Households with hard floors and low rugs want a round robot vacuum cleaner with a wet mop. It finds its way by lidar, passes under low furniture, and returns by itself to a station that charges and empties it. The buyer moulds and assembles small domestic appliances, and will build 60,000 a year. Side actions slow its toolroom, so they should be few. Assembly is by hand, with power screwdrivers.

The robot works among dust, hair and drips from its own mop, and knocks into furniture many times a day. The owner must be able to empty it, fill it, change the cloth and clear hair without tools. It should wet the cloth evenly and leave no puddle when it is parked.

The station already exists. Its positions are measured from the centre of the round body.

| Target | Value |
|---|---|
| Across the body, flexible bristles aside | at most 390 mm |
| Height | at most 115 mm |
| Mass, dry | at most 3.8 kg |
| Travel speed | at least 0.25 m/s |
| Threshold to cross | 15 mm |
| Dust; water | at least 0.2 l; 0.25 l |
| Wiped width | at least 250 mm |
| Suction at the source | at least 2,000 Pa |
| Electrical rating | 14.4 V, 30 W at full suction |
| Running time, quiet setting | 2.5 h |
| Station's contacts, 19 V, 1 A | 65 mm apart, 125 mm ahead of centre, landing within 6 mm |
| Station's two emptying ports | 41 x 20 mm each, 116 mm apart, 87.5 mm behind centre |
| Safety | IEC 60335-2-2; laser class 1 |

---

**What the threshold asks of the drive**

I start with the 15 mm threshold, as it sets the wheels. I estimate 3.3 kg dry, or 32 N, and aim for a quarter of that on a front caster. A full tank lies behind the axle and brings each drive wheel to about 15 N. A wheel of 34 mm radius that climbs a 15 mm edge has a lever of √(34² − 19²) = 28 mm, so it needs 15 N × 28 mm = 0.42 N m.

A 3 W motor at 5,200 rpm gives 5.5 mN m. Four spur stages of 65 to 1, at about 70 per cent, make 0.25 N m of that at 80 rpm, with a limited peak of 0.45 N m. The speed is 80/60 × 2π × 34 = 285 mm/s. At the peak, the last mesh carries 0.45 N m / 11.7 mm = 38 N on teeth 5.5 mm wide. With a form factor of 0.32 that is about 36 MPa, which acetal bears in bursts but not all day. The controller therefore limits the current.

An 18 mm caster roller can't climb 15 mm. Instead, the leading side of its fork is a 40 degree ramp, 16.5 mm high at the rim. With 8 N on the caster and some friction, the push is 8 × tan 55° = 11 N. The wheels give 2 × 0.25 / 0.034 = 14.7 N continuously.

**Fitting everything under the turret**

The bin comes out at the rear, over the station's ports. The main roller lies ahead of it, then the fan, the battery and the caster. The lidar stands 62 mm behind centre, where its well clears the dust lid (58 mm high) by 0.5 mm, and the turret ends at 104.5 mm. Over the main board at the front, the well would have to clear plugs 67.4 mm high. The turret would then reach about 114 mm and use up nearly the whole limit.

Four 18650 cells in one layer measure 74 by 65 mm. Between the caster's well and the fan there are only 46 mm, so the cells are stacked two by two, 37 mm deep, with the board above them.

The obvious place for a wheel motor is on the wheel's axis, inboard. There its centre would lie 34 mm from the roller's, while the motor and the roller's tunnel need 34.7 mm before any clearance. I put the motor on the pivot of a trailing arm, 53 mm ahead of the axle. The arm is the gear case, and the motor only turns with it.

**Keeping roller and mop at their height**

The bristles reach 0.7 mm below the floor plane, and the floor squeezes the cloth by 0.5 mm. A body floating on its springs wouldn't hold that. Each spring goes from 7 to 17 N over 17.7 mm, which makes about 0.36 N/mm at both tyres together, so 2.5 N of water would sink the robot by 7 mm. The arms therefore lie on hard upper stops when it rides, and drop 29 mm when the floor falls away.

The springs press each tyre down with 17 × 29.7 / 53 = 9.5 N. A dry robot has about 12 N per wheel, so only 2.5 N holds each arm on its stop, and the mop and the arm's own weight take a little of that. The tyre's forward pull acts 34 mm below the pivot and also turns the arm down, so 2.5 × 53 / 34 = 3.9 N per tyre lifts the arm off its stop, and the body can rise by a centimetre or more under hard pulling. To hold at the continuous 7.35 N, the springs may pull at most (12 × 53 − 7.35 × 34) / 29.7 = 13 N, not 17. Weaker ones must be drawn, and the balance weighed on the first samples.

**Picking up**

A 7 W motor turns the roller at 1,000 rpm through 6.1 to 1, which leaves about 0.055 N m. The roller's gear runs on its own acetal journal in the gear case, so that case is PA6. Two latches hold the roller's guard, and hair is cleared by hand.

Air goes from the roller into the bin, through the filter, and over the tunnel to the fan. The exhaust passes back over the tunnel and leaves through foam behind the right rear grille. The fan is bought, rated at 2,200 Pa.

The dust chamber holds 76 cm² × 44 mm = 0.33 l, less 0.08 for the filter's skirt and 0.015 for the emptying bays, or about 0.24 l. The tank wraps round it.

A pump feeds four nozzles through channels that fork twice, so that each outlet is equally far away. The tank's surface stands at most 60 mm over the nozzles, which is 0.6 kPa. A check valve that opens at 3 kPa keeps the parked robot from dripping.

**Knocks**

The bumper moves 4 mm and its switches trip at 1.2 mm. Stopping from 0.285 m/s in the remaining 2.8 mm would take 14.5 m/s², more than the tyres can grip. So the bumper does hit its stop, and bulkheads carry the knock through the battery's bay to the wheel wells.

**Materials and moulds**

At 60,000 a year nearly all the plastic is injection moulded, mostly with 1 degree of draft, or 0.6 on tall walls. The chassis, top shell and battery cover are PC-ABS V0, since they shut in the cells and the charger. Smoked polycarbonate lets the owner see dust and water. Gears are acetal, and most inner pieces ABS.

Most moulds pull straight. Slides go where the shape needs them, for example one for the bumper's skin, one for the arm's pivot in each wheel cover, three for the turret's windows. Whether they are few enough isn't shown until all are counted. The axles and caster stem are headed, the charging pads stamped and plated, and the foam seals die-cut.

**Keeping leads from being swapped**

Most leads run just under the deck to plugs on the main board. The lidar's plug has an empty seventh way, which makes it too wide for a wheel's socket. The fan and charging pads use a 2.5 mm pitch, which doesn't mate with the 2 mm of sensors and brushes. Some plugs remain alike, such as those of the pump and the right brush, which only the length of their leads keeps apart. Swapped, they put 14.4 V on the 5 V pump; swapped pads reverse the charger's supply. Pump and one pad still need plugs of their own.

**Assembly and service**

Wheel modules, caster, roller head and bin are built aside. The chassis takes its pads, caster, sensors and brush motors, then the wheel modules from below. Roller head, fan, ducts and board go in from above. The bin slides in before the top shell is screwed on from below. The lidar and the button are plugged in through two windows in the deck, which the top plate then covers. Bumper, battery, roller, guard, brushes and mop follow. Two screws free the battery's cover.

**Against the brief**

- Across the body: met, 353 of 390 mm, from the buffer strip to the mop's rear edge.
- Height: met, 104.5 of 115 mm, with the arms on their upper stops.
- Mass: 3.3 kg by estimate, inside the limit of 3.8 kg; to be weighed.
- Speed: met at 14.4 V, 0.285 m/s at rated load against 0.25.
- Threshold: to be tested. The ramp is high enough. 0.42 N m is only 7 per cent under the peak, so a heavier robot needs stronger gears. Friction alone won't hold a tyre on that edge: its 2.2 mm lugs have to hook over it, or be made deeper. With the caster already up on a step, the belly is only 10 + 15 × 28 / 124 = 13.4 mm high where the wheels meet the edge, so it rubs over that edge first; chassis and wheel covers must rise there by at least 1.6 mm.
- Dust: met, about 0.24 l against 0.2. Water: about 0.3 l by estimate against 0.25; to be measured.
- Wiped width: met, about 286 mm against 250.
- Suction: met at the fan by its rating, 2,200 Pa against 2,000; at the roller's mouth, to be tested.
- Rating: 14.4 V is met. The nameplates of all motors and the lidar add up to 34.6 W without the electronics. Wheels and roller draw more than theirs at full load, as it is shaft power. The wheels draw far less than theirs on a hard floor, but 30 W is to be tested. Even without the wheels' 6 W the rest takes over 28.6 W, and the electronics come on top. With the wheels at 6 W, at best 30 − (34.6 − 7) = 2.4 W is left for roller and electronics. The controller must therefore read the battery's current, by a shunt that isn't in the model yet, and keep the total within 30 W by slowing the roller, and the fan too while the wheels pull hard. That costs some brushing and suction on rugs.
- Running time: to be tested. 14.4 V × 3.2 Ah = 46 Wh allows 18.4 W over 2.5 h, and I estimate 16.5 W at the quiet setting. At 30 W it lasts about an hour and a half.
- Station: sizes and positions met; emptying to be tested. Each pad's face is 13.6 by 19 mm on the given centre, so a 6 mm miss still lands 0.8 mm inside, and the bin's two bays match the ports. Charging at 0.8 A takes about four hours.
- Work without tools: met for bin, filter, tank, cloth and roller; missed for the caster and the tail roller. The caster is clipped in from inside the body, and its roller's knurled pin is pressed into the fork, so hair has to be picked out of it in place. The tail roller's pin is pressed into the bin in the same way; the side brushes' pull-off force is to be tested. Before release, the caster, its roller and the tail roller must be made to come out by hand, yet not drop out when the robot is lifted. That takes a snap for the stem and another for each roller's pin, which fingers can open and a rug can't. Their shapes and forces have to be worked out and tried on samples, and the model doesn't have them yet.
- Even wetting and no puddle: to be tested.
- Safety: the lidar is bought as class 1; the appliance is to be tested.
- Dust, drips and knocks: to be tested, with the bumper springs' fatigue worked out first.

One weak spot in the moulding is left. The rear rim of each outer sensor's opening in the bumper ends in a thin wedge, whose last 0.5 mm may not fill. It lies behind the window and carries nothing, but still has to be blunted.

design.py (build123d, millimetres) builds the pieces and their assembly, and ends with product, the parts list, where each made piece names the folder of its shop programs. Its other words: bodies: what moves as one, the first standing still; joins: how the copies of a body hold; joints: a tree, each at 0 in the pose drawn; stops: copies that meet at the end of a range; couples: gears, screws, belts and cables; followers: pushed along until they touch; rolls: how it runs on the floor; springs: their two ends; cables: drawn only; order: each copy with the way it comes from, and how far; show: about six seconds of the product at work; along: threaded on before the wire is fixed; bends: pressed aside as the other moves; limbs: a latch, tab or flap that bends as part of its piece; yearly: how many are made in a year; spec: the ratings, loads, sizes and flows of such a product; drives: what moves each axis. Part 1 of 5:

FILE: design.py
"""Round lidar robot vacuum with mop, nose toward -y, lifted so that its wheels hang on their stops.
Heights are above the floor on which it rides; the assembly raises the body by the wheels' drop."""

import functools
import itertools
import math

from build123d import *


# Mouldings and screws
WALL, DRAFT, TALL_DRAFT, GAP = 2, 1, 0.6, 0.25
BOSS_D, PILOT_D, CLEAR_D = 6.4, 2.5, 3.2  # for 2.9 thread-forming screws
SMALL_BOSS_D, SMALL_PILOT_D, SMALL_CLEAR_D = 5.2, 1.9, 2.5  # for 2.2 thread-forming screws
SIDES = (1, -1)  # left, right

# Body
DROP = 29
FLOOR, FLAT_R, SEAM = 10, 126, 27
FLOOR_T, RIM_T, TAB_Z = 3, 2.4, 12.4  # the covers' tabs lie on ledges at TAB_Z
BODY_R, BODY_LEAN, NOSE_R, FLANK_Y = 172.5, 0.06, 152.8, -43
BODY_END_Y, BUMPER_END_Y, END_SLANT = 7, -3, 30
LEDGE, LEDGE_R, NOSE_TOP = (28, 30), 163.8, 44
GROOVE_Z, RIM_R, DECK, DECK_T, TOP, PLATE_D = 75, 155, 78, 3, 81, 293
PLATE_CLIPS, CLIP_W, CLIP_T, CLIP_Z, CLIP_BARB = [(92, -100), (111, 71)], 8, 1.2, 66.5, 0.8
PILLARS, BAY_WALL = [(52, -26), (-45, -24)], (118, 63)
BULKHEADS = [[(41, -76), (56, -76), (80.5, -73)], [(36, -107), (50, -121), (57.5, -139.5)]]
SHELL_SCREWS, TOWER_TOP = [(57.5, -139.5), (156.5, -13), (128, 84.5)], 62
LABEL_X, LABEL_Y = 30.5, (-45, -15)
GRILLE_AT, GRILLE_ARC, PANEL_TOP = 24, 30.4, 70
SLOT_ARC, SLOT_Z, SLOT_PITCH, SLOT_H, SLOTS = 25, 33, 4, 1.8, 5
BUTTON_Y, BUTTON, KEY_PITCH = -92, (19, 38), 18
KEY_SCREW_X, KEY_BOARD, KEY_BOARD_Z, KEY_LEAD, BOARD_T = 19, (48, 44), 69, (17, 15.8), 1.6
KEY_TRAVEL, TRUNNION_D = 0.5, 2.4  # the keys click at half their travel
KEY_PLUG_X, LIDAR_PLUG_X, PLUG_WINDOW, TROUGH_W, TROUGH_Z = 31, -18, 24, 12, 69.5  # both leads are plugged in through the deck

# Turret and lidar
TURRET_Y, TURRET_R, TURRET_TOP, SCAN_Z, POST_W, HEAD_D = 62, 39, 104.5, (81.5, 91.5), 8.6, 62
WELL_X, WELL_Y, WELL_Z = (-49, 66), (11, 111), 60.5
GUARD_SCREW_R, LIDAR_SCREW, LIDAR_EAR_Z = 43.5, 30, 68
LIDAR_MOTOR_X, LIDAR_BELT_Z, LIDAR_BELT_D, HEAD_PULLEY_R, MOTOR_PULLEY_R = 49, 72.2, 1.4, 29, 4.2

# Bumper
BUMPER_R, BUMPER_LEAN, BUMPER_TRAVEL = 175, 0.08, 4
WINDOW_Z, BUFFER_Z, BUFFER_OUT, BAND_ARC = (44.5, 71), (33, 42), 2.2, 169
STRIP_Z, STRIP_R, STRIP_SEAT = 19.5, 160, 24
STRIP_SCREW_R, STRIP_SCREW_ANGLES = 169.5, (16.5, 49, 80.5)
PEG_R, PEG_ANGLES, PEG_D, BUMPER_SWAY, BUMPER_LIFT = 163, (11, 53), 4.4, 1.9, 0.7  # it hangs by its lip, and is free to lift so far
SENSOR_R, EYE_ANGLES, FOOT_T, EYE_H = 156, (7.5, 29, 60), 1.6, 19
BUMP_ANGLE, BUMP_EAR, BUMP_Z, BUMP_TRAVEL = 43, 2.8, 4.5, 5.5  # the bump switches trip at 1.2
LEAF_ANGLE, LEAF_Z, LEAF_T, LEAF_W, LEAF_OUT, LEAF_BEND_R = 34.5, 39.5, 0.3, 6.5, 4.6, 1.2
LEAF_TAB, LEAF_ROOT, LEAF_KINK, LEAF_RUN, LEAF_CURL, LEAF_TIP = 3.5, 6, 7, 35, 30, 3
CLIFFS, CLIFF_BODY, CLIFF_Z, CLIFF_TOP = [(155.5, 0), (149, 55), (149, -55)], (18, 6), 17, 34

# Underside
BRUSH_AT, DISH_Z, BRUSH_HUB_D, BRUSH_REACH, BRUSH_PHASE = (96.5, -98.5), 17.5, 25, 80, 8
SLEEVE_END, SLEEVE_DROOP = (24, 10.5), 14
BRUSH_BOX_Z, BRUSH_EARS, BRUSH_EAR_Z, BRUSH_PEG = 22, (-13, 18), 28, 5
BRUSH_BOX_TOP, BRUSH_MOTOR_X, BRUSH_MOTOR_TOP = 32, 17, 50
CASTER_Y, CASTER_D, CASTER_TRAIL, CASTER_ROLLER = -129.5, 38, 9.5, (18, 17)
CASTER_RAMP, CASTER_RAMP_Z = 40, 16.5  # the fork's leading side rides up a threshold: its slope, and its height at the rim
CASTER_TOP, STEM_D, SOCKET_TOP = 26, 4, 39
PAD_AT, PAD, PAD_FRAME, PAD_TILT = (32.5, -125, 11.7), (16, 19), 12.4, 7
PAD_T, PAD_TAB, PAD_SEAT = 0.4, (6, 7), 3.2
HATCH_X, HATCH_Y, HATCH_SCREW = 53.5, (-110, -65), (48, -104.5)
BAY_X, BAY_Y, BAY_TOP, HATCH_TAB_X = 40, (-106, -67.7), 51.5, 24
BOARD_X, BOARD_Y, BOARD_Z, BOARD_SCREWS = 70, (-126, -58), 56, [(50, -121), (56, -76)]
PACK, PACK_X, PACK_Z, PLUG_H = (69, 37), -30.2, 14.3, 8
XH_PITCH, XH_ENDS, XH_W, XH_H = 2.5, 2.4, 5.75, 9.8  # a JST XH socket with its plug
PACK_PLUG_AT, PACK_WAYS = (-35, -87), 6
PACK_PLUG = (PACK_WAYS * XH_PITCH + XH_ENDS, XH_W, XH_H)
FAN_PLUG_X = -36

# Wheel modules
WHEEL_R, WHEEL_W, WHEEL_X, RIM_D, LUGS, LUG_H = 34, 19, 119, 56, 20, 2.2
MODULE_X, MODULE_Y, SLOT_X, SLOT_Y = 81.5, (-72.5, -31), (107.5, 135.5, 150.5), (-39.5, 19.5, 37)
MODULE_SCREWS, RIM_SCREW, MODULE_SEAT, RIM_SEAT = [(87, -67), (87, -36.5)], (147.5, -49), 24, 19.5
COVER_RIB_Y, COVER_RIB_T, COVER_RIB_TOP = (-65, -40.5), 1.4, 21
PIVOT, ARM_X, SHIELD_R = (-49, 34), 129.3, 25
SLEEVE_D, SLEEVE_L, SLEEVE_DRAFT, RINGS_X, RING_PLAY = 28, 30, 0.55, (102, 127.4), 0.1  # the arm's pivot, greased
CASE_FLOOR, CASE_TOP, LID_T, CASE_WALL, MOTOR_SEAT = 2.3, 11.8, 2.3, 1.6, 2.9
LID_SCREWS = [(39.5, -10), (63.5, 12.5), (12, 19)]
LOW_GEARS, HIGH_GEARS, PINION_TOP, GEAR_PIN = (2.7, 5.5), (5.9, 11.4), 6.7, (0.1, 16)  # the two planes of teeth; the pins' foot and length
# Each stage: module, teeth of pinion and wheel, profile shift, direction from pinion to wheel. 65 : 1 in all
WHEEL_STAGES = [(0.5, 16, 32, 0.1, 30), (0.5, 14, 42, 0.25, 13), (0.6, 12, 40, 0.3, -8), (0.6, 12, 39, 0.3, -28)]
PIN_D, AXLE_D, AXLE, AXLE_COLLAR, AXLE_BOSS, BUSH, SHAFT_FLAT = 2, 4, (-17, 14.6), (5.4, 2.5, 3.7), 8, (6, 3), 0.3
WHEEL_SEAT_D = 3.5  # with its knurl it passes through the axle's bush
WHEEL_MOTOR, ROLLER_MOTOR, MOTOR_HOLES, ENCODER_PLUG = (24.4, 30.8), (27.7, 38), 17, 10.5  # motors of size 370 and 385
HOOK_R, STOP_R, STOP_D = 31, 20.5, 5
SWITCH_TRAVEL = (-0.7, 1.2)  # from where the hanging arm holds the plunger, in and out; it trips at 0.6
SPRING_X, SPRING_POST_Y, SPRING_D, SPRING_WIRE, WELL_TOP = 136, 43, 7.5, 1, 66

# Main roller
ROLLER_AT, ROLLER_D, TUBE_D, TUBE_X, CHEVRON, ROWS, ROLLER_PHASE = (34.5, 19), 39.4, 18, (-80, 86), 80, 3, 60
GUARD_X, GUARD_Y, MOUTH_X, MOUTH_W, MOUTH_Z = (-93.5, 104.5), (7, 65.5), (-86.5, 94), 33, 5
RIBS_X, LATCHES_X, GUARD_SEAM_Y = (-30, 36), (-47.5, 57), 59.3
GUARD_TAB_X, TUNNEL_R, TUNNEL_X, CAP_X, CAP_W = 38, 20.5, (-93.8, 94.5), (-89, -83), 12
HOUSING_SCREWS, HOUSING_EAR, END_SCREW_Y = [(72, -10.5), (-72, -10.5), (66, 62.8), (-100.5, 52)], 3.2, 26
ROLLER_STAGES = [(1, 20, 12, -0.3, 118), (0.8, 44, 12, -0.3, 148)]  # from the roller back to its motor, 6.1 : 1
DRIVE_LOW, DRIVE_HIGH, DRIVE_SPLIT, DRIVE_TOP = (2.4, 6.2), (6.7, 10.2), 6.6, 12.4
DRIVE_SCREWS, JOURNAL_D, HEX_AF = [(13.2, 8), (-20.2, -3.4), (-12.4, 37.8)], 8, 6
ROLLER_PIN, ROLLER_THRUST = (-3.5, 16), 9.4  # the step gear's pin: foot and length; the lid's boss ends at the thrust face

# Air path
THROAT_X, THROAT_Z, OUTLET_Z, SEAL_Y, SEAL_T = 42, (22, 34), 45, 66.6, 4
DUCT_Z, DUCT_T, DUCT_SCREW, DUCT_POST = (42.5, 56.4), 1.6, (42.5, 34.5), (10, 1.4)
FAN_Y, FAN_R, FAN_Z, FAN_SCREWS, FAN_SEAT = -29, 32, (15, 40.4), [(39, -42), (30, -4), (-30, -4)], 22
EXHAUST = [(-38, -49), (-64, -49), (-64, 30), (-86, 52), (-118, 52)]
EXHAUST_W, EXHAUST_LOW, EXHAUST_SCREWS = 24, (19.5, 39), [(-52, -66), (-86, 28)]
DIFFUSER_KNEE, DIFFUSER_W, DIFFUSER_DROP, MUFFLER_T, MUFFLER_ROOM = (138, 9), 40, (135, 155.5, 12), 6, 5.3  # along and across the grille's middle line
POCKET_R, SPEAKER, SPEAKER_Z = 150, (28, 5), 22

# Leads
CORE_D, HARNESS_Z = 1.1, 71

# Bin, tank and mop
BIN_X, BIN_Y, BIN_R, BIN_WING = 113.5, 69.6, 160, ((113.5, 100.5), (140, 113))
TANK_R = 164
BIN_TOP, DOME_TOP, DOME_X, DOME_Y, DOME_NOTCH = 53, 67.4, -80, 100, (26, 141)
LID_HINGE, LID_Z, LID_FRONT, LID_LAP, LID_SWING, STUB_D, STUB_X = (68.6, 58), (56, 58), 69.2, 3.4, 271, 3, 90
LATCH_ARM, LATCH_BARB, LATCH_Y, LATCH_Z, LATCH_SWING = (-18, 8), (2, 8), (127.4, 129.8), 58.4, 3.2  # the dust lid's latch
CHAMBER = [(83, 60), (83, 103, 12), (38, 122.5, 40)]
FILTER, FILTER_Y, FILTER_Z, FILTER_BARB_Y = (94, 35), 72.6, (35, 45), (76, 90)
FLAP_X, FLAP_BAY, FLAP_BAY_Y, FLAP_W, FLAP_HINGE, FLAP_ROOF, FLAP_SWING = 58, 41, (77.5, 97.5), 33, (81.6, 14), 17, 60
FLAP_WIRE, FLAP_COIL_R, FLAP_COILS, FLAP_PITCH, FLAP_KNEE_R = 0.5, 1.55, 9, 0.56, 1
FLAP_LEGS = ((18, 4.2), (60, 2.2), (-13, 6))  # each straight of the flap's spring: heading and length
FLAP_PORT_X, FLAP_PORT_Y, FLAP_BEAD = 13.5, (87.3, 95.1), (0.6, 0.55)  # the flap's foam closes on a narrow bead round the port
TAIL_AT, TAIL_ROLLER, FASCIA_SCREW_Y = (131, 6.8), (8, 20), 165
GRIP_X, GRIP_RS, GRIP_H = 18, (161.5, 164.5, 167.5), 0.8
PUMP_AT, PUMP_D, FILL_AT, FILL_D, CONTACT_X, CONTACT_Z = (-98, 88), 16, (70, 128.5), 14, -98, 44
CATCH_Y, TOOTH_Y = 159.85, 167.45
PUMP_PORT_X, PUMP_PORT_Z, SPIGOT_D = 3.5, 42, 2.6  # inlet on the right, outlet on the left, for silicone hose 2 x 3
PUMP_WALL_X, HOSE_AT, HOSE_D, HOSE_NOTCH = -84.3, (118.5, 50), 3, 6
FEED_AT, VALVE, VALVE_Z = (PUMP_AT[0] + PUMP_PORT_X, 111), (7, 10, 4), 17.5  # the check valve's body and nipple
CHANNEL_RS, OUTLET_ANGLES, GROOVE_W, LAND_W, OUTLET_PAD = (142, 146, 150), (13, 34), 1.6, 4.4, 10.4
CHANNEL_Z, NOZZLE, NOZZLE_Z, DRIP_D = (10.8, 12.3), (3, 1), 7.5, 7
CATCH_Z, CATCH_TRAVEL, CATCH_W, CATCH_SEAT, CATCH_SPRING_D, CATCH_WIRE = 46, 3.5, 34, 34, 5, 0.45
THUMB_Z = (50, 52.5)
MOP = [(0, 116), (106, 112, 5), (111, 101.5, 5), (150, 101.5), (150, 190), (35, 190), (24, 152, 7), (0, 152)]
MOP_R, MOP_TIP_R, CLOTH_T, HEM_W, MOP_Z, MOP_EAR = 176.5, 3.5, 3, 2.5, 2.5, ((104, 139), (87.5, 106))  # the floor squeezes the cloth by 0.5
MOP_PEG_R, MOP_PEG_ANGLE, MOP_PEG_D, MOP_SEAT, MOP_BUSH, MOP_T = 160, 45.5, 5, 15, (4.4, 8, 6), 3.5
COIN, COINS_AT = (13, 1), [(25, 125), (61, 123), (99, 122), (126, 110.5), (45, 159), (86, 142)]  # hook and loop, sunk flush in the plate

CUT, KEEP, ASIDE = Mode.SUBTRACT, Mode.INTERSECT, Mode.PRIVATE
ALONG_X = Plane.YZ  # sketches in y and z, drawn out along x
ALONG_Y = Plane(origin=(0, 0, 0), x_dir=(0, 0, 1), z_dir=(0, 1, 0))  # sketches in z and x, drawn out along y


# ---------------------------------------------------------------- places worked out from the sizes
def sin(angle):
    return math.sin(math.radians(angle))


def cos(angle):
    return math.cos(math.radians(angle))


def tan(angle):
    return math.tan(math.radians(angle))


def polar(r, angle, about=(0, 0)):
    return about[0] + r * cos(angle), about[1] + r * sin(angle)


def ahead(r, angle):
    """A place at that angle from the nose, toward the left."""
    return polar(r, angle - 90)


def astern(r, angle):
    """A place at that angle from the tail, toward the left."""
    return polar(r, 90 - angle)


def both(*places):
    """Each place, and its mirror image on the right side."""
    return [(side * p[0], *p[1:]) for p in places for side in SIDES]


def mirrored(points):
    """The left half of an outline, closed by its mirror image."""
    return [*points, *[(-p[0], *p[1:]) for p in reversed(points) if p[0]]]


def facing(r, angle, z=0):
    """A frame on the nose: its -y looks outward."""
    return Rot(0, 0, angle) * Pos(0, -r, z)


def bumper_r(z):
    return BUMPER_R - (z - SEAM) * BUMPER_LEAN


def body_r(z):
    return BODY_R - (z - SEAM) * BODY_LEAN


def train(stages):
    """Shaft centres of a gear train, and the turn of each shaft at which the teeth mesh."""
    centres, turns = [(0, 0)], [0]
    for module, first, second, _, way in stages:
        centres.append(polar(module * (first + second) / 2, way, centres[-1]))
        turns.append(way + 180 + (way - turns[-1]) * first / second + 180 / second)
    return centres, turns


SHAFTS, SHAFT_TURNS = train(WHEEL_STAGES)
DRIVE_SHAFTS, DRIVE_TURNS = train(ROLLER_STAGES)
ARM_L = math.hypot(*SHAFTS[-1])
ARM_HANG = math.degrees(math.asin((PIVOT[1] - WHEEL_R + DROP) / ARM_L))
ARM_TURN = -ARM_HANG - math.degrees(math.atan2(SHAFTS[-1][1], SHAFTS[-1][0]))
ARM_SWING = round(ARM_HANG, 1)  # on the floor the arms lie on their upper stops, which set the ride height
HOOK_WAY = 90 - ARM_SWING / 2 - ARM_TURN  # the hook swings evenly about the upright
STOP_Y = STOP_R * sin(ARM_SWING / 2) + STOP_D / 2
SWITCH_AT = (PIVOT[0] + STOP_Y + 4.5, PIVOT[1] + STOP_R * cos(ARM_SWING / 2))
HOOK_AT = polar(HOOK_R, HOOK_WAY + ARM_TURN, PIVOT)
SPRING_ENDS = (HOOK_AT[0] - 2.55 - SPRING_WIRE / 2, SPRING_POST_Y + PIN_D / 2 + SPRING_WIRE / 2)
STRIP_SCREWS = both(*[ahead(STRIP_SCREW_R, a) for a in STRIP_SCREW_ANGLES])
PEGS = both(*[ahead(PEG_R, a) for a in PEG_ANGLES])
EYES = [side * a for a in EYE_ANGLES for side in SIDES]
BUMP_SCREWS = [side * (BUMP_ANGLE + ear * BUMP_EAR) for side in SIDES for ear in SIDES]
GUARD_SCREWS = [polar(GUARD_SCREW_R, a) for a in (-90, 30, 150)]
LIDAR_SCREWS = both((LIDAR_SCREW, LIDAR_SCREW), (LIDAR_SCREW, -LIDAR_SCREW))
BRUSH_SCREWS = both(*[(BRUSH_AT[0] + BRUSH_EARS[0], BRUSH_AT[1] + s * BRUSH_EARS[1]) for s in SIDES])
DRIVE_DOWELS = [polar(20.9, 35, DRIVE_SHAFTS[1]), polar(14.3, 200, DRIVE_SHAFTS[2])]
DOWEL_SLOT = (PIN_D + 0.5, PIN_D + 0.12)
MOP_PEG, OUTLETS = astern(MOP_PEG_R, MOP_PEG_ANGLE), both(*[astern(CHANNEL_RS[2], a) for a in OUTLET_ANGLES])
TUBE_MID = sum(TUBE_X) / 2
FRONT_ROW, SIDE_ROW, BACK_ROW = BOARD_Y[0] + 4.5, BOARD_X - 4.5, BOARD_Y[1] - 4.5  # of the main board's sockets
KEY_ROCK = round(math.degrees(2 * KEY_TRAVEL / KEY_PITCH), 1)
TRUNNION_Z = KEY_BOARD_Z + BOARD_T + TRUNNION_D / 2 + 0.05


# ---------------------------------------------------------------- features
def outline(points):
    """A polygon; a third number rounds that corner."""
    with BuildSketch() as shape:
        Polygon(*[p[:2] for p in points], align=None)
        for p in points:
            if len(p) > 2 and p[2]:
                fillet(shape.vertices().sort_by_distance((p[0], p[1], 0))[0], p[2])
    return shape.sketch


def rectangle(x, y, r=0):
    """x and y are (from, to), or one number for half of a centred width."""
    (x0, x1), (y0, y1) = (v if isinstance(v, tuple) else (-v, v) for v in (x, y))
    return outline([(x0, y0, r), (x1, y0, r), (x1, y1, r), (x0, y1, r)])


def disc(r, at=(0, 0)):
    with BuildSketch() as shape, Locations(at):
        Circle(r)
    return shape.sketch


def band(points, width):
    """The plan of a wall or duct along a line, with square ends; a third number rounds that bend."""
    ways = [(Vector(*b[:2]) - Vector(*a[:2])).normalized() for a, b in zip(points, points[1:])]
    edges = ([], [])
    for p, before, after in zip(points, [ways[0], *ways], [*ways, ways[-1]]):
        out = Vector(-before.Y - after.Y, before.X + after.X) * (width / 2 / (1 + before.dot(after)))
        for edge, side in zip(edges, SIDES):
            r = p[2] - side * math.copysign(width / 2, before.cross(after).Z) if len(p) > 2 else 0
            edge.append((p[0] + side * out.X, p[1] + side * out.Y, r))
    return outline(edges[0] + edges[1][::-1])


def bow(r, angles, width):
    """The plan of a rib or groove round the robot's middle, between two angles from the tail, with round ends."""
    first, last = angles
    with BuildSketch() as shape:
        SlotArc(Edge.make_three_point_arc(*[astern(r, a) for a in (first, (first + last) / 2, last)]), width)
    return shape.sketch


def wrapped(*pairs):
    """Circles (centre, radius), joined in pairs by their common tangents."""
    with BuildSketch() as shape:
        for (a, ra), (b, rb) in pairs:
            way = math.degrees(math.atan2(b[1] - a[1], b[0] - a[0]))
            spread = math.degrees(math.acos((ra - rb) / math.dist(a, b)))
            with BuildLine():
                ThreePointArc(polar(ra, way + spread, a), polar(ra, way + 180, a), polar(ra, way - spread, a))
                Line(polar(ra, way - spread, a), polar(rb, way - spread, b))
                ThreePointArc(polar(rb, way - spread, b), polar(rb, way, b), polar(rb, way + spread, b))
                Line(polar(rb, way + spread, b), polar(ra, way + spread, a))
            make_face()
    return shape.sketch


def teeth(module, count, shift):
    """Involute spur teeth, 20 degrees, with the backlash of a moulded gear; one tooth lies on +x."""
    pitch_r = module * count / 2
    base, root, tip = pitch_r * cos(20), pitch_r + module * (shift - 1.25), pitch_r + module * (shift + 1)

    def half(r):
        pressure = math.acos(min(base / r, 1))
        return math.degrees((math.pi / 2 + 2 * shift * tan(20) - 0.1) / count + tan(20) - math.radians(20) - math.tan(pressure) + pressure)

    low = root if base < root + 0.25 * module else base
    flank = [low, (2 * low + tip) / 3, tip]
    edges = []
    for k in range(count):
        mid, step = k * 360 / count, 360 / count
        edges.append(Edge.make_three_point_arc(*[polar(r, mid - half(r)) for r in flank]))
        edges.append(Edge.make_line(polar(tip, mid - half(tip)), polar(tip, mid + half(tip))))
        edges.append(Edge.make_three_point_arc(*[polar(r, mid + half(r)) for r in flank[::-1]]))
        gap = [polar(r, a) for r, a in ((low, mid + half(low)), (root, mid + half(low)), (root, mid + step - half(low)), (low, mid + step - half(low)))]
        edges += [Edge.make_line(p, q) for p, q in zip(gap, gap[1:]) if math.dist(p, q) > 1e-6]
    return Face(Wire(edges))


def prism(sketch, span, taper=DRAFT, mode=Mode.ADD, on=Plane.XY):
    """Draws a sketch out over span = (from, to). It has its sizes at the start and narrows by taper; a negative taper widens it."""
    way, solids = math.copysign(1, span[1] - span[0]), []
    for face in sketch.faces():
        solid = Solid.extrude(Pos(0, 0, span[0]) * face, (0, 0, span[1] - span[0]))
        if taper:
            flanks = [f for f in solid.faces() if f.bounding_box().size.Z > 1e-3]
            solid = solid.draft(flanks, Plane((0, 0, span[0]), z_dir=(0, 0, way)), taper)
        solids.append(on.location * solid)
    add(solids, mode=mode)


def slab(x, y, span, taper=DRAFT, mode=Mode.ADD, r=0, on=Plane.XY):
    prism(rectangle(x, y, r), span, taper, mode, on)


def turned(profile, mode=Mode.ADD, arc=360, about=0, at=((0, 0),), on=Plane.XY):
    """Revolves a profile of (radius, height) at each place; an arc is centred on the direction about."""
    solid = Rot(0, 0, about - arc / 2 if arc < 360 else about) * Solid.revolve(Plane.XZ * outline(profile).face(), arc, Axis.Z)
    add([on.location * Pos(*p) * solid for p in at], mode=mode)


def posts(places, d, span, taper=DRAFT, mode=Mode.ADD, lead=0, on=Plane.XY):
    """Round bosses, pins or holes, d across at the start of span. lead: a chamfer at the tip."""
    start, end = span
    way, r = math.copysign(1, end - start), d / 2
    far = r - abs(end - start) * tan(taper)
    side = [(r, start), (far, end)]
    if lead:
        side = [(r, start), (far, end - way * lead), (far - lead, end)]
    turned([(0, start), *side, (0, end)], mode, at=places, on=on)


def pilots(places, span, d=PILOT_D, mode=CUT, on=Plane.XY, taper=0.5):
    """Cored holes with a lead-in at the start of span."""
    start, end = span
    far = d / 2 - abs(end - start) * tan(taper) * (abs(end - start) > 3)
    turned([(0, start), (d / 2 + 0.35, start), (d / 2, start + math.copysign(0.35, end - start)), (far, end), (0, end)], mode, at=places, on=on)


def holes(places, d, span, on=Plane.XY):
    posts(places, d, span, 0, CUT, on=on)


HERE = [(0, 0)]


# ---------------------------------------------------------------- body
@functools.cache
def belly(rise=0):
    """All that lies above the underside, with its two brush dishes; rise moves the underside inward."""
    rim = min(rise, RIM_T)
    with BuildPart() as room:
        turned([(0, FLOOR + rise), (FLAT_R, FLOOR + rise, 60), (161 - rise / 4, 17.8 + rise, 10), (BODY_R - 0.2 - rim, 21.6 + rise * 0.7, 3.6 - rim), (BODY_R + 1.4 - rim, 90), (0, 90)], about=-90)
        turned([(0, DISH_Z + rise), (18 + rise / 4, DISH_Z + rise, 14), (30 + rise / 4, 11 + rise, 20), (42, 9 + rise), (42, 0), (0, 0)], CUT, at=both(BRUSH_AT), about=-90)
    return room.part


def behind(y_at_rim, rim=BODY_R):
    """The plan of all that lies behind the slanted gaps between bumper and body."""
    return outline(mirrored([(x, y_at_rim + (x - rim) * tan(END_SLANT)) for x in (150, 200)] + [(200, 200)]))


def nose_plan(inset=0):
    return (disc(NOSE_R - inset) + rectangle(NOSE_R - inset, (FLANK_Y + inset, 10))) & rectangle(200, (-200, -4.2 + 3 * inset))


def module_plan(gap=0):
    """The plan of the left wheel cover."""
    front, back = MODULE_Y[0] + gap, MODULE_Y[1] - gap
    return outline([(MODULE_X + gap, front, 2), (SLOT_X[2] + 1 - gap, front), (SLOT_X[2] + 1 - gap, FLANK_Y - 1 - gap), (SLOT_X[2] - gap, FLANK_Y - gap), (SLOT_X[2] - gap, SLOT_Y[0]),
                    (SLOT_X[0] - gap, SLOT_Y[0]), (SLOT_X[0] - gap, back), (MODULE_X + gap, back, 4)])


def bin_plan(gap=0):
    """The room that the bin takes in the body."""
    (x0, y0), (x1, y1) = BIN_WING
    return outline(mirrored([(BIN_X + gap, BIN_Y - gap), (x0 + gap, y0 - gap), (x1, y1 - gap), (x1, 200)]))


def pad_seat(side):
    return Pos(side * PAD_AT[0], *PAD_AT[1:]) * Rot(-PAD_TILT, 0, 0)


def pin_slot_plan(depth):
    """The seat of a 2 mm pin that is pressed in sideways, from depth under it."""
    r = PIN_D / 2 - 0.03
    return outline([(-r - 0.6, -depth), (r + 0.6, -depth), (r, -1.6), (r, r, r - 0.01), (-r, r, r - 0.01), (-r, -1.6)])


def peg_room(x, y, grow):
    """Where a peg of the bumper can go: straight back, or back and aside; the springs centre it in the tip."""
    r = PEG_D / 2 + grow
    tip, left, right = (x, y + 0.15), *[(x + side * BUMPER_SWAY, y + BUMPER_TRAVEL - 0.15) for side in SIDES]
    return wrapped(((tip, r), (left, r)), ((left, r), (right, r)), ((right, r), (tip, r)))


def make_chassis():
    inside, tall, prop = FLOOR + FLOOR_T, TALL_DRAFT, DECK - DECK_T - 0.2
    cliffs = [facing(*c) for c in CLIFFS]
    cliff_x, cliff_y = CLIFF_BODY[0] / 2, CLIFF_BODY[1] / 2
    with BuildPart() as chassis:
        # The tub, with the ledge and wall behind the bumper
        prism(nose_plan(), (5, LEDGE[0] + 1), -DRAFT)
        prism(behind(BODY_END_Y + 0.4), (5, SEAM), -DRAFT)
        add(belly(), mode=KEEP)
        with Locations(*cliffs):
            slab(cliff_x + 2, cliff_y + 2, (CLIFF_Z - 1.2, LEDGE[0] + 1), -DRAFT, r=1)
        with BuildSketch(mode=ASIDE) as ledge:
            with Locations((0, 3)):
                Circle(LEDGE_R)
            add([peg_room(*peg, 2.2) for peg in PEGS])
            add(rectangle(200, (-200, -6)), mode=KEEP)
        prism(ledge.sketch, LEDGE, 0)
        prism(nose_plan(-0.3), (LEDGE[0] + 1, NOSE_TOP), tall)
        with BuildPart(mode=CUT):
            prism(nose_plan(2.3) + behind(BODY_END_Y + 3), (5, 69), -tall)
            add(belly(FLOOR_T), mode=KEEP)
        # Walls, bays, towers and bosses
        with BuildPart():
            prism(band([(132, MODULE_Y[0] - 1), (MODULE_X - 1, MODULE_Y[0] - 1, 2), (MODULE_X - 1, MODULE_Y[1] + 1, 2), (SLOT_X[0] - 1, MODULE_Y[1] + 1), (SLOT_X[0] - 1, -16)], 3.6), (FLOOR, prop - 2), tall)
            slab((122, 140), (-80, -68), (NOSE_TOP, DECK), -DRAFT, CUT)
            for x, y in (((90.5, 96.5), (-77, -70)), ((77, 84), (-51.5, -45.5))):  # notches hold the leads of drop switch and motor clear of the wheel
                slab(x, y, (HARNESS_Z - 2, DECK), -DRAFT, CUT)
            prism(band([(NOSE_R - 1.2, -8), (NOSE_R - 1.2, SPRING_POST_Y - 2), (SLOT_X[0] + 1, SPRING_POST_Y - 2)], 3.2), (FLOOR, WELL_TOP), tall)
            with Locations((SPRING_X, SPRING_POST_Y)):  # the fork for the wheel spring's pin
                prism(rectangle(5.7, (-4.5, 3.4)) - rectangle(1.7, (-1.6, 4)), (FLOOR, WELL_TOP), tall)
                slab(2.3, 6, (HOOK_AT[1] - 4.5, HOOK_AT[1] + 3), -tall, CUT)
            (x0, y0), (x1, y1) = BIN_WING
            prism(band([(50, BIN_Y - 1.6), (BIN_X + 1.6, BIN_Y - 1.6), (BIN_X + 1.6, y0 - 1.6), (x0 + 0.62 * (x1 - x0), y0 - 1.8 + 0.62 * (y1 - y0))], 3.4), (FLOOR, BIN_TOP - 0.2), tall)
            for run in BULKHEADS:  # they carry the bumper's knocks through the battery's bay to the wheel wells
                prism(band(run, 3.4), (FLOOR, BAY_TOP - 1), tall)
            posts(SHELL_SCREWS, 11.6, (FLOOR, TOWER_TOP), tall)
            posts(BOARD_SCREWS, BOSS_D + 0.4, (FLOOR, BOARD_Z), tall)
            posts([BRUSH_AT], BRUSH_HUB_D + 6.4, (FLOOR, BRUSH_BOX_Z))
            posts(BRUSH_SCREWS[::2], BOSS_D + 0.4, (FLOOR, BRUSH_EAR_Z))
            posts([HATCH_SCREW], 13.4, (FLOOR, 16.5))
            posts([HATCH_SCREW], BOSS_D + 0.4, (16, 24.8))
            with Locations(pad_seat(1)):
                slab(14.5, 14.5, (0, PAD_SEAT), 9, r=3)
            with Locations(*[Rot(0, 0, GRILLE_AT + a) for a in (-11, 0, 9)]):
                slab((162, 167.7), 0.9, (FLOOR, 29.5))
            mirror(about=Plane.YZ)
            with Locations(on_flank(1, POCKET_R, 0)):  # the speaker's pocket
                slab(SPEAKER[1] / 2 + 2.2, SPEAKER[0] / 2 + 2.2, (FLOOR, 38), r=1)
            slab((-SLOT_X[0] + 0.1, -SLOT_X[0] + 3.1), (-18, SPRING_POST_Y - 1), (FLOOR, WELL_TOP - 1), tall)
            slab((EXHAUST[-1][0] - 5, -100), (EXHAUST[-1][1] - EXHAUST_W / 2 - 0.4, 50), (DUCT_Z[0] - 0.2, DECK), -DRAFT, CUT)  # the exhaust duct passes here
            with Locations(*[(x, 0) for x in LATCHES_X]):
                slab(11, (-14, GUARD_Y[0] + 5), (FLOOR, 15.9), r=4)
            with Locations(*PILLARS):  # they prop the deck, as the wheel wells prop its ribs
                prism(rectangle(6, 1.6) + rectangle(1.6, 6), (FLOOR, prop), tall)
            prism(band([PILLARS[0], (MODULE_X - 1, MODULE_Y[1] - 3)], 3.4), (FLOOR, WELL_TOP), tall)
            slab(52, (BIN_Y - 3.3, BIN_Y), (FLOOR, 17.5))
            slab(HATCH_X + 2, (HATCH_Y[0] - 2, HATCH_Y[1] + 2), (FLOOR, 14.2), r=7)
            slab(BAY_X + 2.2, (BAY_Y[0] - 2.2, BAY_Y[1] + 2.2), (FLOOR, BAY_TOP + WALL), tall, r=5)
            posts([(0, CASTER_Y)], CASTER_D + 7.4, (FLOOR, CASTER_TOP + 3.2))
            posts([(0, CASTER_Y)], 8.6, (CASTER_TOP, SOCKET_TOP))
            posts(FAN_SCREWS, BOSS_D + 1.4, (FLOOR, FAN_SEAT))
            posts([p for p in HOUSING_SCREWS if p[1] < GUARD_Y[1] - 5], BOSS_D + 0.4, (FLOOR, ROLLER_AT[1]))
            posts(EXHAUST_SCREWS[:1], BOSS_D + 0.4, (FLOOR, EXHAUST_LOW[1]), tall)
            with Locations(*cliffs):
                slab(cliff_x + 2.4, cliff_y + 2.4, (FLOOR, LEDGE[1] + 1), r=1)
            add(belly(FLOOR_T / 2), mode=KEEP)
            with BuildPart(mode=CUT):
                slab(200, (-200, -6), (0, LEDGE[0] + 1.5), 0)
                prism(nose_plan(1), (0, LEDGE[0] + 1.5), 0, CUT)
        posts([ahead(SENSOR_R, a) for a in EYES + BUMP_SCREWS], SMALL_BOSS_D + 0.5, (LEDGE[0] + 1, NOSE_TOP))
        posts(both(ahead(SENSOR_R, LEAF_ANGLE)), SMALL_BOSS_D + 0.4, (LEDGE[0] + 1, LEAF_Z))
        for angles, top, half in ((EYES + BUMP_SCREWS, NOSE_TOP, 3.05), ((LEAF_ANGLE, -LEAF_ANGLE), LEAF_Z, 3)):  # webs join them fully to the wall
            with Locations(*[facing(SENSOR_R, angle) for angle in angles]):
                slab(half, (-0.2, SENSOR_R - NOSE_R + 1), (LEDGE[0] + 1, top))
        with Locations(*[facing(SENSOR_R, angle) for angle in EYES]):  # each sensor's foot lies against a rib, which aims it
            slab(6.5, (2.72, 4.6), (LEDGE[0] + 1, NOSE_TOP + 2.5), tall)
        with Locations(*[facing(SENSOR_R, side * LEAF_ANGLE) for side in SIDES]):  # each leaf's tab lies between two cheeks, which take its torque
            slab(LEAF_TAB + 1.7, (-2.8, 4.4), (LEDGE[0] + 1, LEAF_Z + 1.5), tall)
        # Openings for the wheel modules, the roller guard and the bin
        with BuildPart(mode=CUT):
            prism(module_plan() & (disc(NOSE_R + 1.5) + outline([(0, -59.5), (ARM_X + 15.2, -59.5), (152, -49.5), (152, 0), (0, 0)])), (5, DECK), -tall)
            prism(outline([(SLOT_X[0], SLOT_Y[0] - 1), (SLOT_X[2], SLOT_Y[0] - 1), (SLOT_X[2], SLOT_Y[1]), (SLOT_X[1], SLOT_Y[1]), (SLOT_X[1], SLOT_Y[2]), (SLOT_X[0], SLOT_Y[2])]), (5, DECK), -tall)
            with Locations(facing(SENSOR_R, LEAF_ANGLE)):
                slab(LEAF_TAB + 0.05, (-4, 6.5), (LEAF_Z, 50), -DRAFT)
            slab((GUARD_TAB_X - 5.5, GUARD_TAB_X + 5.5), (GUARD_Y[1], BIN_Y), (TAB_Z, 20), -DRAFT)
            with Locations(pad_seat(1)):
                slab(PAD_FRAME, PAD_FRAME, (0, -4), -9, r=2.5)
                prism(rectangle(PAD_FRAME - 0.2, PAD_FRAME - 0.2, 2.3) - rectangle(PAD_FRAME - 1.1, PAD_FRAME - 1.1, 1.4), (-0.2, 0.5), 9)
            slab((HATCH_TAB_X - 5.5, HATCH_TAB_X + 5.5), (BAY_Y[1] - 1, HATCH_Y[1]), (5, 15.2), 0)
            slab((HATCH_TAB_X - 5.5, HATCH_TAB_X + 5.5), (HATCH_Y[1] - 0.4, HATCH_Y[1] + 4), (TAB_Z, 16), 0)
            posts([BRUSH_AT], BRUSH_HUB_D + 2.4, (FLOOR, BRUSH_BOX_Z - WALL))
            mirror(about=Plane.YZ)
        with BuildPart(mode=CUT):
            with Locations(on_flank(1, POCKET_R, 0)):
                slab(SPEAKER[1] / 2, SPEAKER[0] / 2, (SPEAKER_Z, 40), -tall)
                slab(6, 11, (SPEAKER_Z + 4, 40), -DRAFT)
            prism(bin_plan(0.45), (5, 69), -tall)
            slab((GUARD_X[0] - GAP, GUARD_X[1] + GAP), (GUARD_Y[0] - GAP, GUARD_Y[1] + GAP), (5, 20), 0, r=3.5)
            with Locations(*[(x, 0) for x in LATCHES_X]):
                prism(outline([(-9, -12, 7), (9, -12, 7), (9, 8), (-9, 8)]), (5, 13.9))
                slab(5, (1.2, 8), (5, 20), 0)
            slab((CONTACT_X - 6, CONTACT_X + 6), (BIN_Y - 5, BIN_Y), (CONTACT_Z, 60), -tall)
            slab(HATCH_X, HATCH_Y, (5, FLOOR + WALL + 0.1), 0, r=6)
            slab(BAY_X, BAY_Y, (FLOOR, BAY_TOP), tall, r=3)
            with Locations(PACK_PLUG_AT):  # the battery's plug passes here
                slab(PACK_PLUG[1] / 2 + 0.8, PACK_PLUG[0] / 2 + 0.8, (BAY_TOP - 1, 60), 0, r=1)
            posts([(0, CASTER_Y)], CASTER_D + 3, (FLOOR - 1, CASTER_TOP + 1.2))
            slab(LABEL_X, LABEL_Y, (5, FLOOR + 0.3), 0, r=0.5)
            posts(both(HATCH_SCREW), 9.5, (FLOOR, 14.5))
        # Bosses that stand over the openings
        necks = [outline([(MODULE_X - 0.9, y - 3.2), (x + 3.3, y - 3.2, 3), (x + 3.3, y + 3.2, 3), (MODULE_X - 0.9, y + 3.2)]) for x, y in MODULE_SCREWS]
        with BuildPart():
            posts([(0, sum(LABEL_Y) / 2)], 16, (FLOOR + 0.5, FLOOR), 0)
            for neck in necks:
                prism(neck, (MODULE_SEAT, MODULE_SEAT + 8))
            turned([(0, RIM_SEAT), (3, RIM_SEAT), (3.9, LEDGE[0]), (3.7, PIVOT[1] + 4), (0, PIVOT[1] + 4)], at=[RIM_SCREW])
            slab((RIM_SCREW[0] + 1, 153.6), (RIM_SCREW[1] - 2.6, RIM_SCREW[1] + 2.6), (LEDGE[0], PIVOT[1] + 3.5))
            prism(band([(139.8, -74.5), (147, -61.5, 60), (154.2, -51), (153.1, -38)], 2), (LEDGE[0] + 1, PIVOT[1] + 3))
            mirror(about=Plane.YZ)
            for y, way in zip(BAY_Y, SIDES):  # they keep the pack out of the room for its lead
                slab((PACK_X - 2.1, PACK_X - 0.1), tuple(sorted((y - way * 0.8, y + way * 3.5))), (BAY_TOP + 0.5, PACK_Z + 4), TALL_DRAFT)
            x, y = HOUSING_SCREWS[2]
            prism(wrapped((((x, y), BOSS_D / 2), ((x, BIN_Y - 4.4), BOSS_D / 2 - 0.1))), (TAB_Z - 0.1, ROLLER_AT[1]))
        # Holes
        with BuildPart(mode=CUT):
            for neck in necks:
                prism(neck & rectangle((MODULE_X - 0.35, 100), (-100, 0)), (MODULE_SEAT, 5), -0.1)
            posts(SHELL_SCREWS, 7.6, (5, TOWER_TOP - WALL), tall)
            posts(SHELL_SCREWS, CLEAR_D, (TOWER_TOP - 3, TOWER_TOP + 1), 0)
            posts([BRUSH_AT], 12, (FLOOR, 30), 0)
            for peg in PEGS[::2]:
                prism(peg_room(*peg, 0.15), (LEDGE[0] - 1, LEDGE[1] + 1), 0)
            with Locations(*[(PAD_AT[0] + s * (PAD[0] / 2 - 0.6), PAD_AT[1] + 0.2) for s in SIDES]):
                slab(0.6, PAD_TAB[0] / 2 + 0.35, (5, 20), 0)
            pilots(BOARD_SCREWS, (BOARD_Z, BOARD_Z - 24), mode=Mode.ADD)
            pilots(BRUSH_SCREWS[::2], (BRUSH_EAR_Z, BRUSH_EAR_Z - 8.5), mode=Mode.ADD)
            prism(Pos(SPRING_POST_Y, HOOK_AT[1]) * Rot(0, 0, 180) * pin_slot_plan(3), (SPRING_X - 4.1, SPRING_X + 4.1), 0, on=ALONG_X)
            pilots([HATCH_SCREW], (14.5, 23), mode=Mode.ADD)
            pilots(MODULE_SCREWS, (MODULE_SEAT, MODULE_SEAT + 9), mode=Mode.ADD)
            pilots([RIM_SCREW], (RIM_SEAT, PIVOT[1] + 2), mode=Mode.ADD)
            pilots([ahead(SENSOR_R, a) for a in (*EYE_ANGLES, *BUMP_SCREWS[:2])], (NOSE_TOP, NOSE_TOP - 11), SMALL_PILOT_D, Mode.ADD)
            pilots([ahead(SENSOR_R, LEAF_ANGLE)], (LEAF_Z, LEDGE[1]), SMALL_PILOT_D, Mode.ADD)
            mirror(about=Plane.YZ)
            with Locations(*cliffs):
                slab(cliff_x - 0.8, cliff_y - 0.6, (5, CLIFF_Z + 1), 0)
                slab(cliff_x, cliff_y, (CLIFF_Z, 50), -tall)
            pilots([(0, CASTER_Y)], (CASTER_TOP + 1.2, SOCKET_TOP + 1), STEM_D + 0.15, Mode.ADD, taper=0)
            pilots(FAN_SCREWS, (FAN_SEAT, inside), mode=Mode.ADD)
            pilots(HOUSING_SCREWS, (ROLLER_AT[1], TAB_Z - 0.4), mode=Mode.ADD)
            pilots(EXHAUST_SCREWS[:1], (EXHAUST_LOW[1], 16), mode=Mode.ADD)
    return chassis.part


def button_plan(grow=0, longer=0):
    half = BUTTON[1] / 2 + grow + longer
    return rectangle(BUTTON[0] / 2 + grow, (BUTTON_Y - half, BUTTON_Y + half), BUTTON[0] / 2 + grow - 0.5)

def make_top_shell():
    under, step = DECK - DECK_T, PLATE_D / 2 - 1.2
    with BuildPart() as shell:
        # The rim and skirt of the rear half
        turned([(RIM_R - 1, GROOVE_Z), (RIM_R, GROOVE_Z), (RIM_R + 0.2, TOP - 0.3, 0.8), (163, TOP - 0.9, 25), (body_r(78), 78, 3), (BODY_R, SEAM), (150, SEAM), (150, GROOVE_Z)], about=-90)
        prism(behind(BODY_END_Y), (SEAM, TOP), -TALL_DRAFT, KEEP)
        with BuildPart(mode=CUT):
            turned([(0, GROOVE_Z - WALL), (RIM_R + 2.2, GROOVE_Z - WALL), (RIM_R + 2.3, TOP - 2.6), (163, TOP - 3, 20), (body_r(76.4) - 2.2, 76.4, 1.2), (body_r(20) - 2.2, 20), (0, 20)], about=-90)
            prism(behind(BODY_END_Y + 2), (19, TOP), TALL_DRAFT, KEEP)
        slab(NOSE_R + 1, 60, (20, GROOVE_Z - WALL), TALL_DRAFT, CUT)
        start = GRILLE_AT - GRILLE_ARC / 2 - 0.1
        prism(outline(mirrored([polar(140, start), polar(200, start), (200, 200)])), (20, PANEL_TOP), TALL_DRAFT, CUT)
        prism(rectangle(200, (-60, 60)) - behind(BODY_END_Y - 0.45), (GROOVE_Z, TOP + 1), -2, CUT)
        # The deck under the top plate, and the groove round it
        turned([(0, DECK), (step, DECK, 0.5), (step + 0.2, GROOVE_Z), (RIM_R + 1, GROOVE_Z), (RIM_R + 1, GROOVE_Z - WALL), (step - 1.8, GROOVE_Z - WALL), (step - 2, under), (0, under)], about=90)
        prism((disc(RIM_R + 3.5) + [disc(4, p) for p in both(SHELL_SCREWS[1])]) - disc(RIM_R) - behind(BODY_END_Y + 0.5), (GROOVE_Z - WALL, GROOVE_Z), 0)
        # Ribs, bosses and the lidar's well
        with PolarLocations(0, 12, 15):
            slab((22, step - 1), 0.7, (under + 0.5, under - 2), 2)
        turned([(121.3, under + 0.5), (122.7, under + 0.5), (122.6, under - 2), (121.4, under - 2)])
        prism(rectangle(KEY_SCREW_X + 7, (BUTTON_Y - 24, BUTTON_Y + 24)), (under - 4, under), 0, CUT)
        posts(both(*SHELL_SCREWS), BOSS_D + 0.4, (GROOVE_Z - 1, TOWER_TOP))
        posts(both((KEY_SCREW_X, BUTTON_Y)), SMALL_BOSS_D + 0.3, (under + 0.5, KEY_BOARD_Z + BOARD_T))
        with BuildPart():  # forks for the button's trunnions, which the key board closes
            slab((BUTTON[0] / 2 + 2, KEY_SCREW_X - 1.4), (BUTTON_Y - 2.6, BUTTON_Y + 2.6), (under + 0.5, KEY_BOARD_Z + BOARD_T), TALL_DRAFT)
            slab(KEY_SCREW_X - 4.2, (BUTTON_Y - TRUNNION_D / 2 - 0.05, BUTTON_Y + TRUNNION_D / 2 + 0.05), (TRUNNION_Z + TRUNNION_D / 2 + 0.05, 60), -DRAFT, CUT)
            mirror(about=Plane.YZ)
        with Locations(*both((BIN_X - 6, 80))):
            slab(1, 8, (under + 0.5, BIN_TOP + WALL + 0.3), TALL_DRAFT)
        with BuildPart():  # the upper walls of the bin's bay, and the ledges for the top plate's clips
            prism(band([(WELL_X[1] - 24, BAY_WALL[1]), (*BAY_WALL, 3), (BAY_WALL[0], BIN_WING[0][1] - 2)], 2.4), (under, LID_Z[1] + 1), TALL_DRAFT)
            with Locations(*PLATE_CLIPS):
                slab((0.1, 2.3), CLIP_W / 2 + 1, (under + 0.5, CLIP_Z), TALL_DRAFT)
            mirror(about=Plane.YZ)
            slab((CONTACT_X - 3, CONTACT_X + 3), (BAY_WALL[1] - 2, BAY_WALL[1] + 2), (HARNESS_Z + 2, 50), -DRAFT, CUT)
        with BuildPart(mode=CUT):
            with Locations(*PLATE_CLIPS):
                slab((-CLIP_T - 1.2, 0.15), CLIP_W / 2 + 0.15, (CLIP_Z - 1, DECK + 1), 0)
            mirror(about=Plane.YZ)
        with Locations(*[Rot(0, 0, 90 + side * (90 - GRILLE_AT + a)) for a in (-10, 10) for side in SIDES]):
            slab((RIM_R + 2, 165.1), 0.8, (TOP - 2.4, PANEL_TOP - 2))
        slab(WELL_X, WELL_Y, (under + 0.5, WELL_Z - WALL), r=24)
        window = (BACK_ROW - 7.5, BACK_ROW - 7.5 + PLUG_WINDOW)
        with Locations((LIDAR_PLUG_X, 0)):  # the lidar's lead is laid into this trough from above
            slab(TROUGH_W / 2 + WALL, (window[1] - 1, WELL_Y[0] + 1.5), (under + 0.5, TROUGH_Z - WALL))
            slab(TROUGH_W / 2, (window[1] - 3, WELL_Y[0] + 4), (DECK + 1, TROUGH_Z), DRAFT, CUT)
        with Locations((LIDAR_PLUG_X, 0), (KEY_PLUG_X, 0)):
            slab(PLUG_WINDOW / 2, window, (TROUGH_Z - 3, DECK + 1), -DRAFT, CUT, r=3)
        slab((WELL_X[0] + WALL, WELL_X[1] - WALL), (WELL_Y[0] + WALL, WELL_Y[1] - WALL), (DECK + 1, WELL_Z), DRAFT, CUT, r=22)
        with Locations((0, TURRET_Y)):
            posts(LIDAR_SCREWS, BOSS_D + 0.3, (WELL_Z - 0.5, LIDAR_EAR_Z))
            posts(GUARD_SCREWS, BOSS_D + 0.4, (WELL_Z - 0.5, DECK - 4.6))
            pilots(LIDAR_SCREWS, (LIDAR_EAR_Z, WELL_Z - 0.6))
            pilots(GUARD_SCREWS, (DECK - 4.6, WELL_Z + 2))
        holes(both(DUCT_SCREW), 6.4, (WELL_Z - 3, WELL_Z + 1))
        prism(button_plan(0.3, 0.3), (under - 1, DECK + 1), 0, CUT)
        pilots(both(*SHELL_SCREWS), (TOWER_TOP, GROOVE_Z - WALL))
        pilots(both((KEY_SCREW_X, BUTTON_Y)), (KEY_BOARD_Z + BOARD_T, DECK + 1), SMALL_PILOT_D)
    return shell.part


def make_top_plate():
    with BuildPart() as plate:
        turned([(0, DECK), (PLATE_D / 2, DECK), (PLATE_D / 2, TOP, 0.5), (0, TOP)])
        turned([(0, DECK - 1), (TURRET_R + 0.4, DECK - 1), (TURRET_R + 0.4, TOP - 0.8), (TURRET_R + 1.7, TOP + 0.2), (0, TOP + 0.2)], CUT, at=[(0, TURRET_Y)])
        prism(button_plan(0.3, 0.35), (DECK - 1, TOP + 1), 0, CUT)
        clip = [(-CLIP_T, DECK + 1), (0, DECK + 1), (0, CLIP_Z), (CLIP_BARB - 0.2, CLIP_Z), (CLIP_BARB, CLIP_Z - 0.3), (CLIP_BARB, CLIP_Z - 0.9), (-0.3, CLIP_Z - 2.8), (0.2 - CLIP_T, CLIP_Z - 2.8)]
        for x, y in both(*PLATE_CLIPS):  # the rear two are pressed free from the bin's bay, and the plate is then prised off
            prism(outline([(z, x + math.copysign(1, x) * out) for out, z in clip]), (y - CLIP_W / 2, y + CLIP_W / 2), 0, on=ALONG_Y)
    return plate.part


def make_turret_guard():
    foot, slot_r, slot_z = DECK - 4.6, (SCAN_Z[1] - SCAN_Z[0]) / 2, sum(SCAN_Z) / 2
    arc = 120 - 2 * math.degrees(math.asin((POST_W / 2 + slot_r) / TURRET_R))
    with BuildPart() as guard:
        turned([(0, TURRET_TOP), (TURRET_R - 0.4, TURRET_TOP, 1.2), (TURRET_R + 0.1, foot + WALL), (TURRET_R - 2.4, foot + WALL), (TURRET_R - 2.9, TURRET_TOP - WALL, 0.5), (0, TURRET_TOP - WALL)], about=-90)
        for x, y in GUARD_SCREWS:
            with Locations(Rot(0, 0, math.degrees(math.atan2(y, x)))):
                prism(outline([(TURRET_R - 2, -4.5), (GUARD_SCREW_R + 3.2, -4, 3), (GUARD_SCREW_R + 3.2, 4, 3), (TURRET_R - 2, 4.5)]), (foot, foot + WALL), 0)
        holes(GUARD_SCREWS, CLEAR_D, (foot - 1, foot + 3))
        for way in (90, -30, -150):
            turned([(30, SCAN_Z[0]), (45, SCAN_Z[0]), (45, SCAN_Z[1]), (30, SCAN_Z[1])], CUT, arc, way)
            with Locations(*[Rot(0, 0, way + s * arc / 2) for s in SIDES]):
                holes([(0, slot_z)], 2 * slot_r, (30, 45), ALONG_X)
    return guard.part


def make_button():
    """One key for start and home; it rocks on two trunnions until its flange meets the deck."""
    brim, r = 1.4, TRUNNION_D / 2
    flange = DECK - DECK_T - (BUTTON[1] / 2 + brim) * tan(KEY_ROCK)
    with BuildPart() as button:
        prism(button_plan(), (flange - 1.3, TOP + 0.2))
        fillet(button.edges().group_by(Axis.Z)[-1], 0.5)
        prism(button_plan(brim), (flange - 1.3, flange), 0)
        prism(button_plan(-1.6), (flange - 2, TOP - 1.4), DRAFT, CUT)
        posts([(0, BUTTON_Y + s * KEY_PITCH / 2) for s in SIDES], 2.6, (TOP - 1, KEY_BOARD_Z + BOARD_T + 3.5))
        for side in SIDES:
            root = side * (BUTTON[0] / 2 - 1)
            slab(tuple(sorted((root, root + side * 2.7))), (BUTTON_Y - r - 0.2, BUTTON_Y + r + 0.2), (flange - 1, TRUNNION_Z), 0)
            posts([(BUTTON_Y, TRUNNION_Z)], TRUNNION_D, (root + side * 0.2, side * (KEY_SCREW_X - 4.4)), 0, on=ALONG_X)
    return button.part


def make_grille():
    """Lies on +x; the same panel serves both flanks."""
    low, high = SEAM + 0.1, PANEL_TOP - 0.2
    with BuildPart() as grille:
        turned([(body_r(low), low), (body_r(high), high), (body_r(high) - 2.4, high), (body_r(high + 2.4) - 2.4, high + 2.4), (165.3, high + 2.4), (165.3, high - 2), (body_r(high - 4) - WALL, high - 4),
                (body_r(low + 4) - WALL, low + 4), (167.9, low + 1.6), (167.9, low - 1.9), (169.8, low - 1.9), (169.8, low)], arc=GRILLE_ARC + 4)
        prism(outline([(0, 0), polar(200, -GRILLE_ARC / 2), polar(200, GRILLE_ARC / 2)]), (20, 90), TALL_DRAFT, KEEP)
        for k in range(SLOTS):
            z = SLOT_Z + k * SLOT_PITCH
            slab(BODY_R * sin(SLOT_ARC / 2), (z - SLOT_H / 2, z + SLOT_H / 2), (BODY_R, 160), -DRAFT, CUT, r=0.5, on=ALONG_X)
    return grille.part


def make_battery_cover():
    with BuildPart() as cover:
        slab(HATCH_X - GAP, (HATCH_Y[0] + GAP, HATCH_Y[1] - GAP), (FLOOR, FLOOR + WALL), 0, r=6 - GAP)
        posts(both(HATCH_SCREW), 9, (FLOOR + 1, 14.5))
        with Locations(*both((HATCH_TAB_X, HATCH_Y[1]))):
            prism(outline([(-2.4, FLOOR + 1), (-GAP, FLOOR + 1), (-GAP, 12.55), (1.8, 12.55), (1.8, 13.5), (0.8, 14.2), (-2.3, 14.2)]), (-5, 5), 0, on=ALONG_X)
        with Locations(*both((8, sum(BAY_Y) / 2), (24, sum(BAY_Y) / 2))):
            slab(0.7, 16, (FLOOR + 1, PACK_Z))
        posts(both(HATCH_SCREW), 6.3, (FLOOR - 1, 12.7), DRAFT, CUT)
        holes(both(HATCH_SCREW), CLEAR_D, (FLOOR, 15))
    return cover.part


def charging_pad(folded):
    """Its face lies on z = -PAD_T; two tabs go up through the chassis, are folded over inside, and take the lead."""
    r, x = 0.4, PAD[0] / 2 - 0.4
    end = x - PAD_T - r - (PAD_TAB[1] - PAD_SEAT + r - math.pi / 2 * (r + PAD_T / 2))
    tab = [(x, PAD_SEAT + PAD_T, r + PAD_T), (end, PAD_SEAT + PAD_T), (end, PAD_SEAT), (x - PAD_T, PAD_SEAT, r)] if folded else [(x, PAD_TAB[1]), (x - PAD_T, PAD_TAB[1])]
    with BuildPart() as pad:
        slab(x - r - PAD_T, PAD[1] / 2, (-PAD_T, 0), 0, r=1.5)
        leg = [(x - r - PAD_T - 1, -PAD_T), (x, -PAD_T, r + PAD_T), *tab, (x - PAD_T, 0, r), (x - r - PAD_T - 1, 0)]
        for side in SIDES:
            prism(outline([(p[1], side * p[0], *p[2:]) for p in leg]), (-PAD_TAB[0] / 2, PAD_TAB[0] / 2), 0, on=ALONG_Y)
    return pad.part


def make_charging_pad():
    return charging_pad(True)


# ---------------------------------------------------------------- bumper
def cone_ring(z, outer, inner, ease=0):
    """The profile between two depths under the bumper's skin; ease narrows it toward the inside."""
    return [(bumper_r(z[0]) - outer, z[0]), (bumper_r(z[1]) - outer, z[1]), (bumper_r(z[1]) - inner, z[1] - ease), (bumper_r(z[0]) - inner, z[0] + ease)]


@functools.cache
def window_body(gap, proud):
    """The window, or with gap and proud its recess: a band of the skin with round upper corners."""
    z = (WINDOW_Z[0] - gap, WINDOW_Z[1] + gap)
    end = -BUMPER_R * cos(BAND_ARC / 2) + gap
    with BuildPart() as window:
        turned(cone_ring((z[0] - 0.2 * proud, z[1] + 0.2 * proud), -proud, WALL, 0.2 * (WALL + proud)), arc=178, about=-90)
        prism(outline([(-200, 30), (end + 0.5, 30), (end, z[1] + 0.3, 7), (end - 9, z[1] + 0.3), (end - 9.5, 80), (-200, 80)]), (-200, 200), 0, KEEP, ALONG_X)
    return window.part


@functools.cache
def eye_openings():
    with BuildPart() as openings:
        for angle in EYES:
            x, y = ahead(170, angle)
            slab((50, 62), (x - 10 * cos(angle), x + 10 * cos(angle)), (y + 16, y - 16), -2, r=2, on=ALONG_Y)
    return openings.part


def make_bumper():
    with BuildPart() as bumper:
        skin = [(BUMPER_R, SEAM), (bumper_r(78.6), 78.6, 3), (164, TOP - 0.4, 25), (RIM_R + 0.2, TOP + 0.2, 0.8), (RIM_R, GROOVE_Z + 0.1)]
        turned([*skin, (RIM_R + 1.9, GROOVE_Z + 0.1), (RIM_R + 2.1, TOP - 2.2), (163.5, TOP - 2.7, 20), (bumper_r(76.8) - 3.6, 76.8, 1.2), (bumper_r(43.5) - 3.6, 43.5),
                (bumper_r(41.5) - 2.4, 41.5), (BUMPER_R - 2.4, SEAM)], arc=184, about=-90)
        with BuildPart():  # bosses
            posts(STRIP_SCREWS, SMALL_BOSS_D, (STRIP_SEAT, TOP), -0.55)
            for x, y in STRIP_SCREWS:
                with Locations(Pos(x, y) * Rot(0, 0, math.degrees(math.atan2(y, x)))):
                    slab((0, 6), 2.2, (SEAM + 0.5, TOP), -0.55)
            turned([(0, 20), (bumper_r(20) - 1.2, 20), (bumper_r(77) - 1.2, 77), (163.5, TOP - 1.6), (RIM_R, TOP - 1.1), (0, TOP - 1.1)], KEEP, about=90)
        prism(behind(BUMPER_END_Y, BUMPER_R), (SEAM, 90), -TALL_DRAFT, CUT)
        add(window_body(0.15, 1), mode=CUT)
        turned(cone_ring((BUFFER_Z[0] - 0.2, BUFFER_Z[1] + 0.2), -1, 0.8, 0.36), CUT, BAND_ARC, -90)
        add(eye_openings(), mode=CUT)
        pilots(STRIP_SCREWS, (STRIP_SEAT, STRIP_SEAT + 15), SMALL_PILOT_D)
    return bumper.part
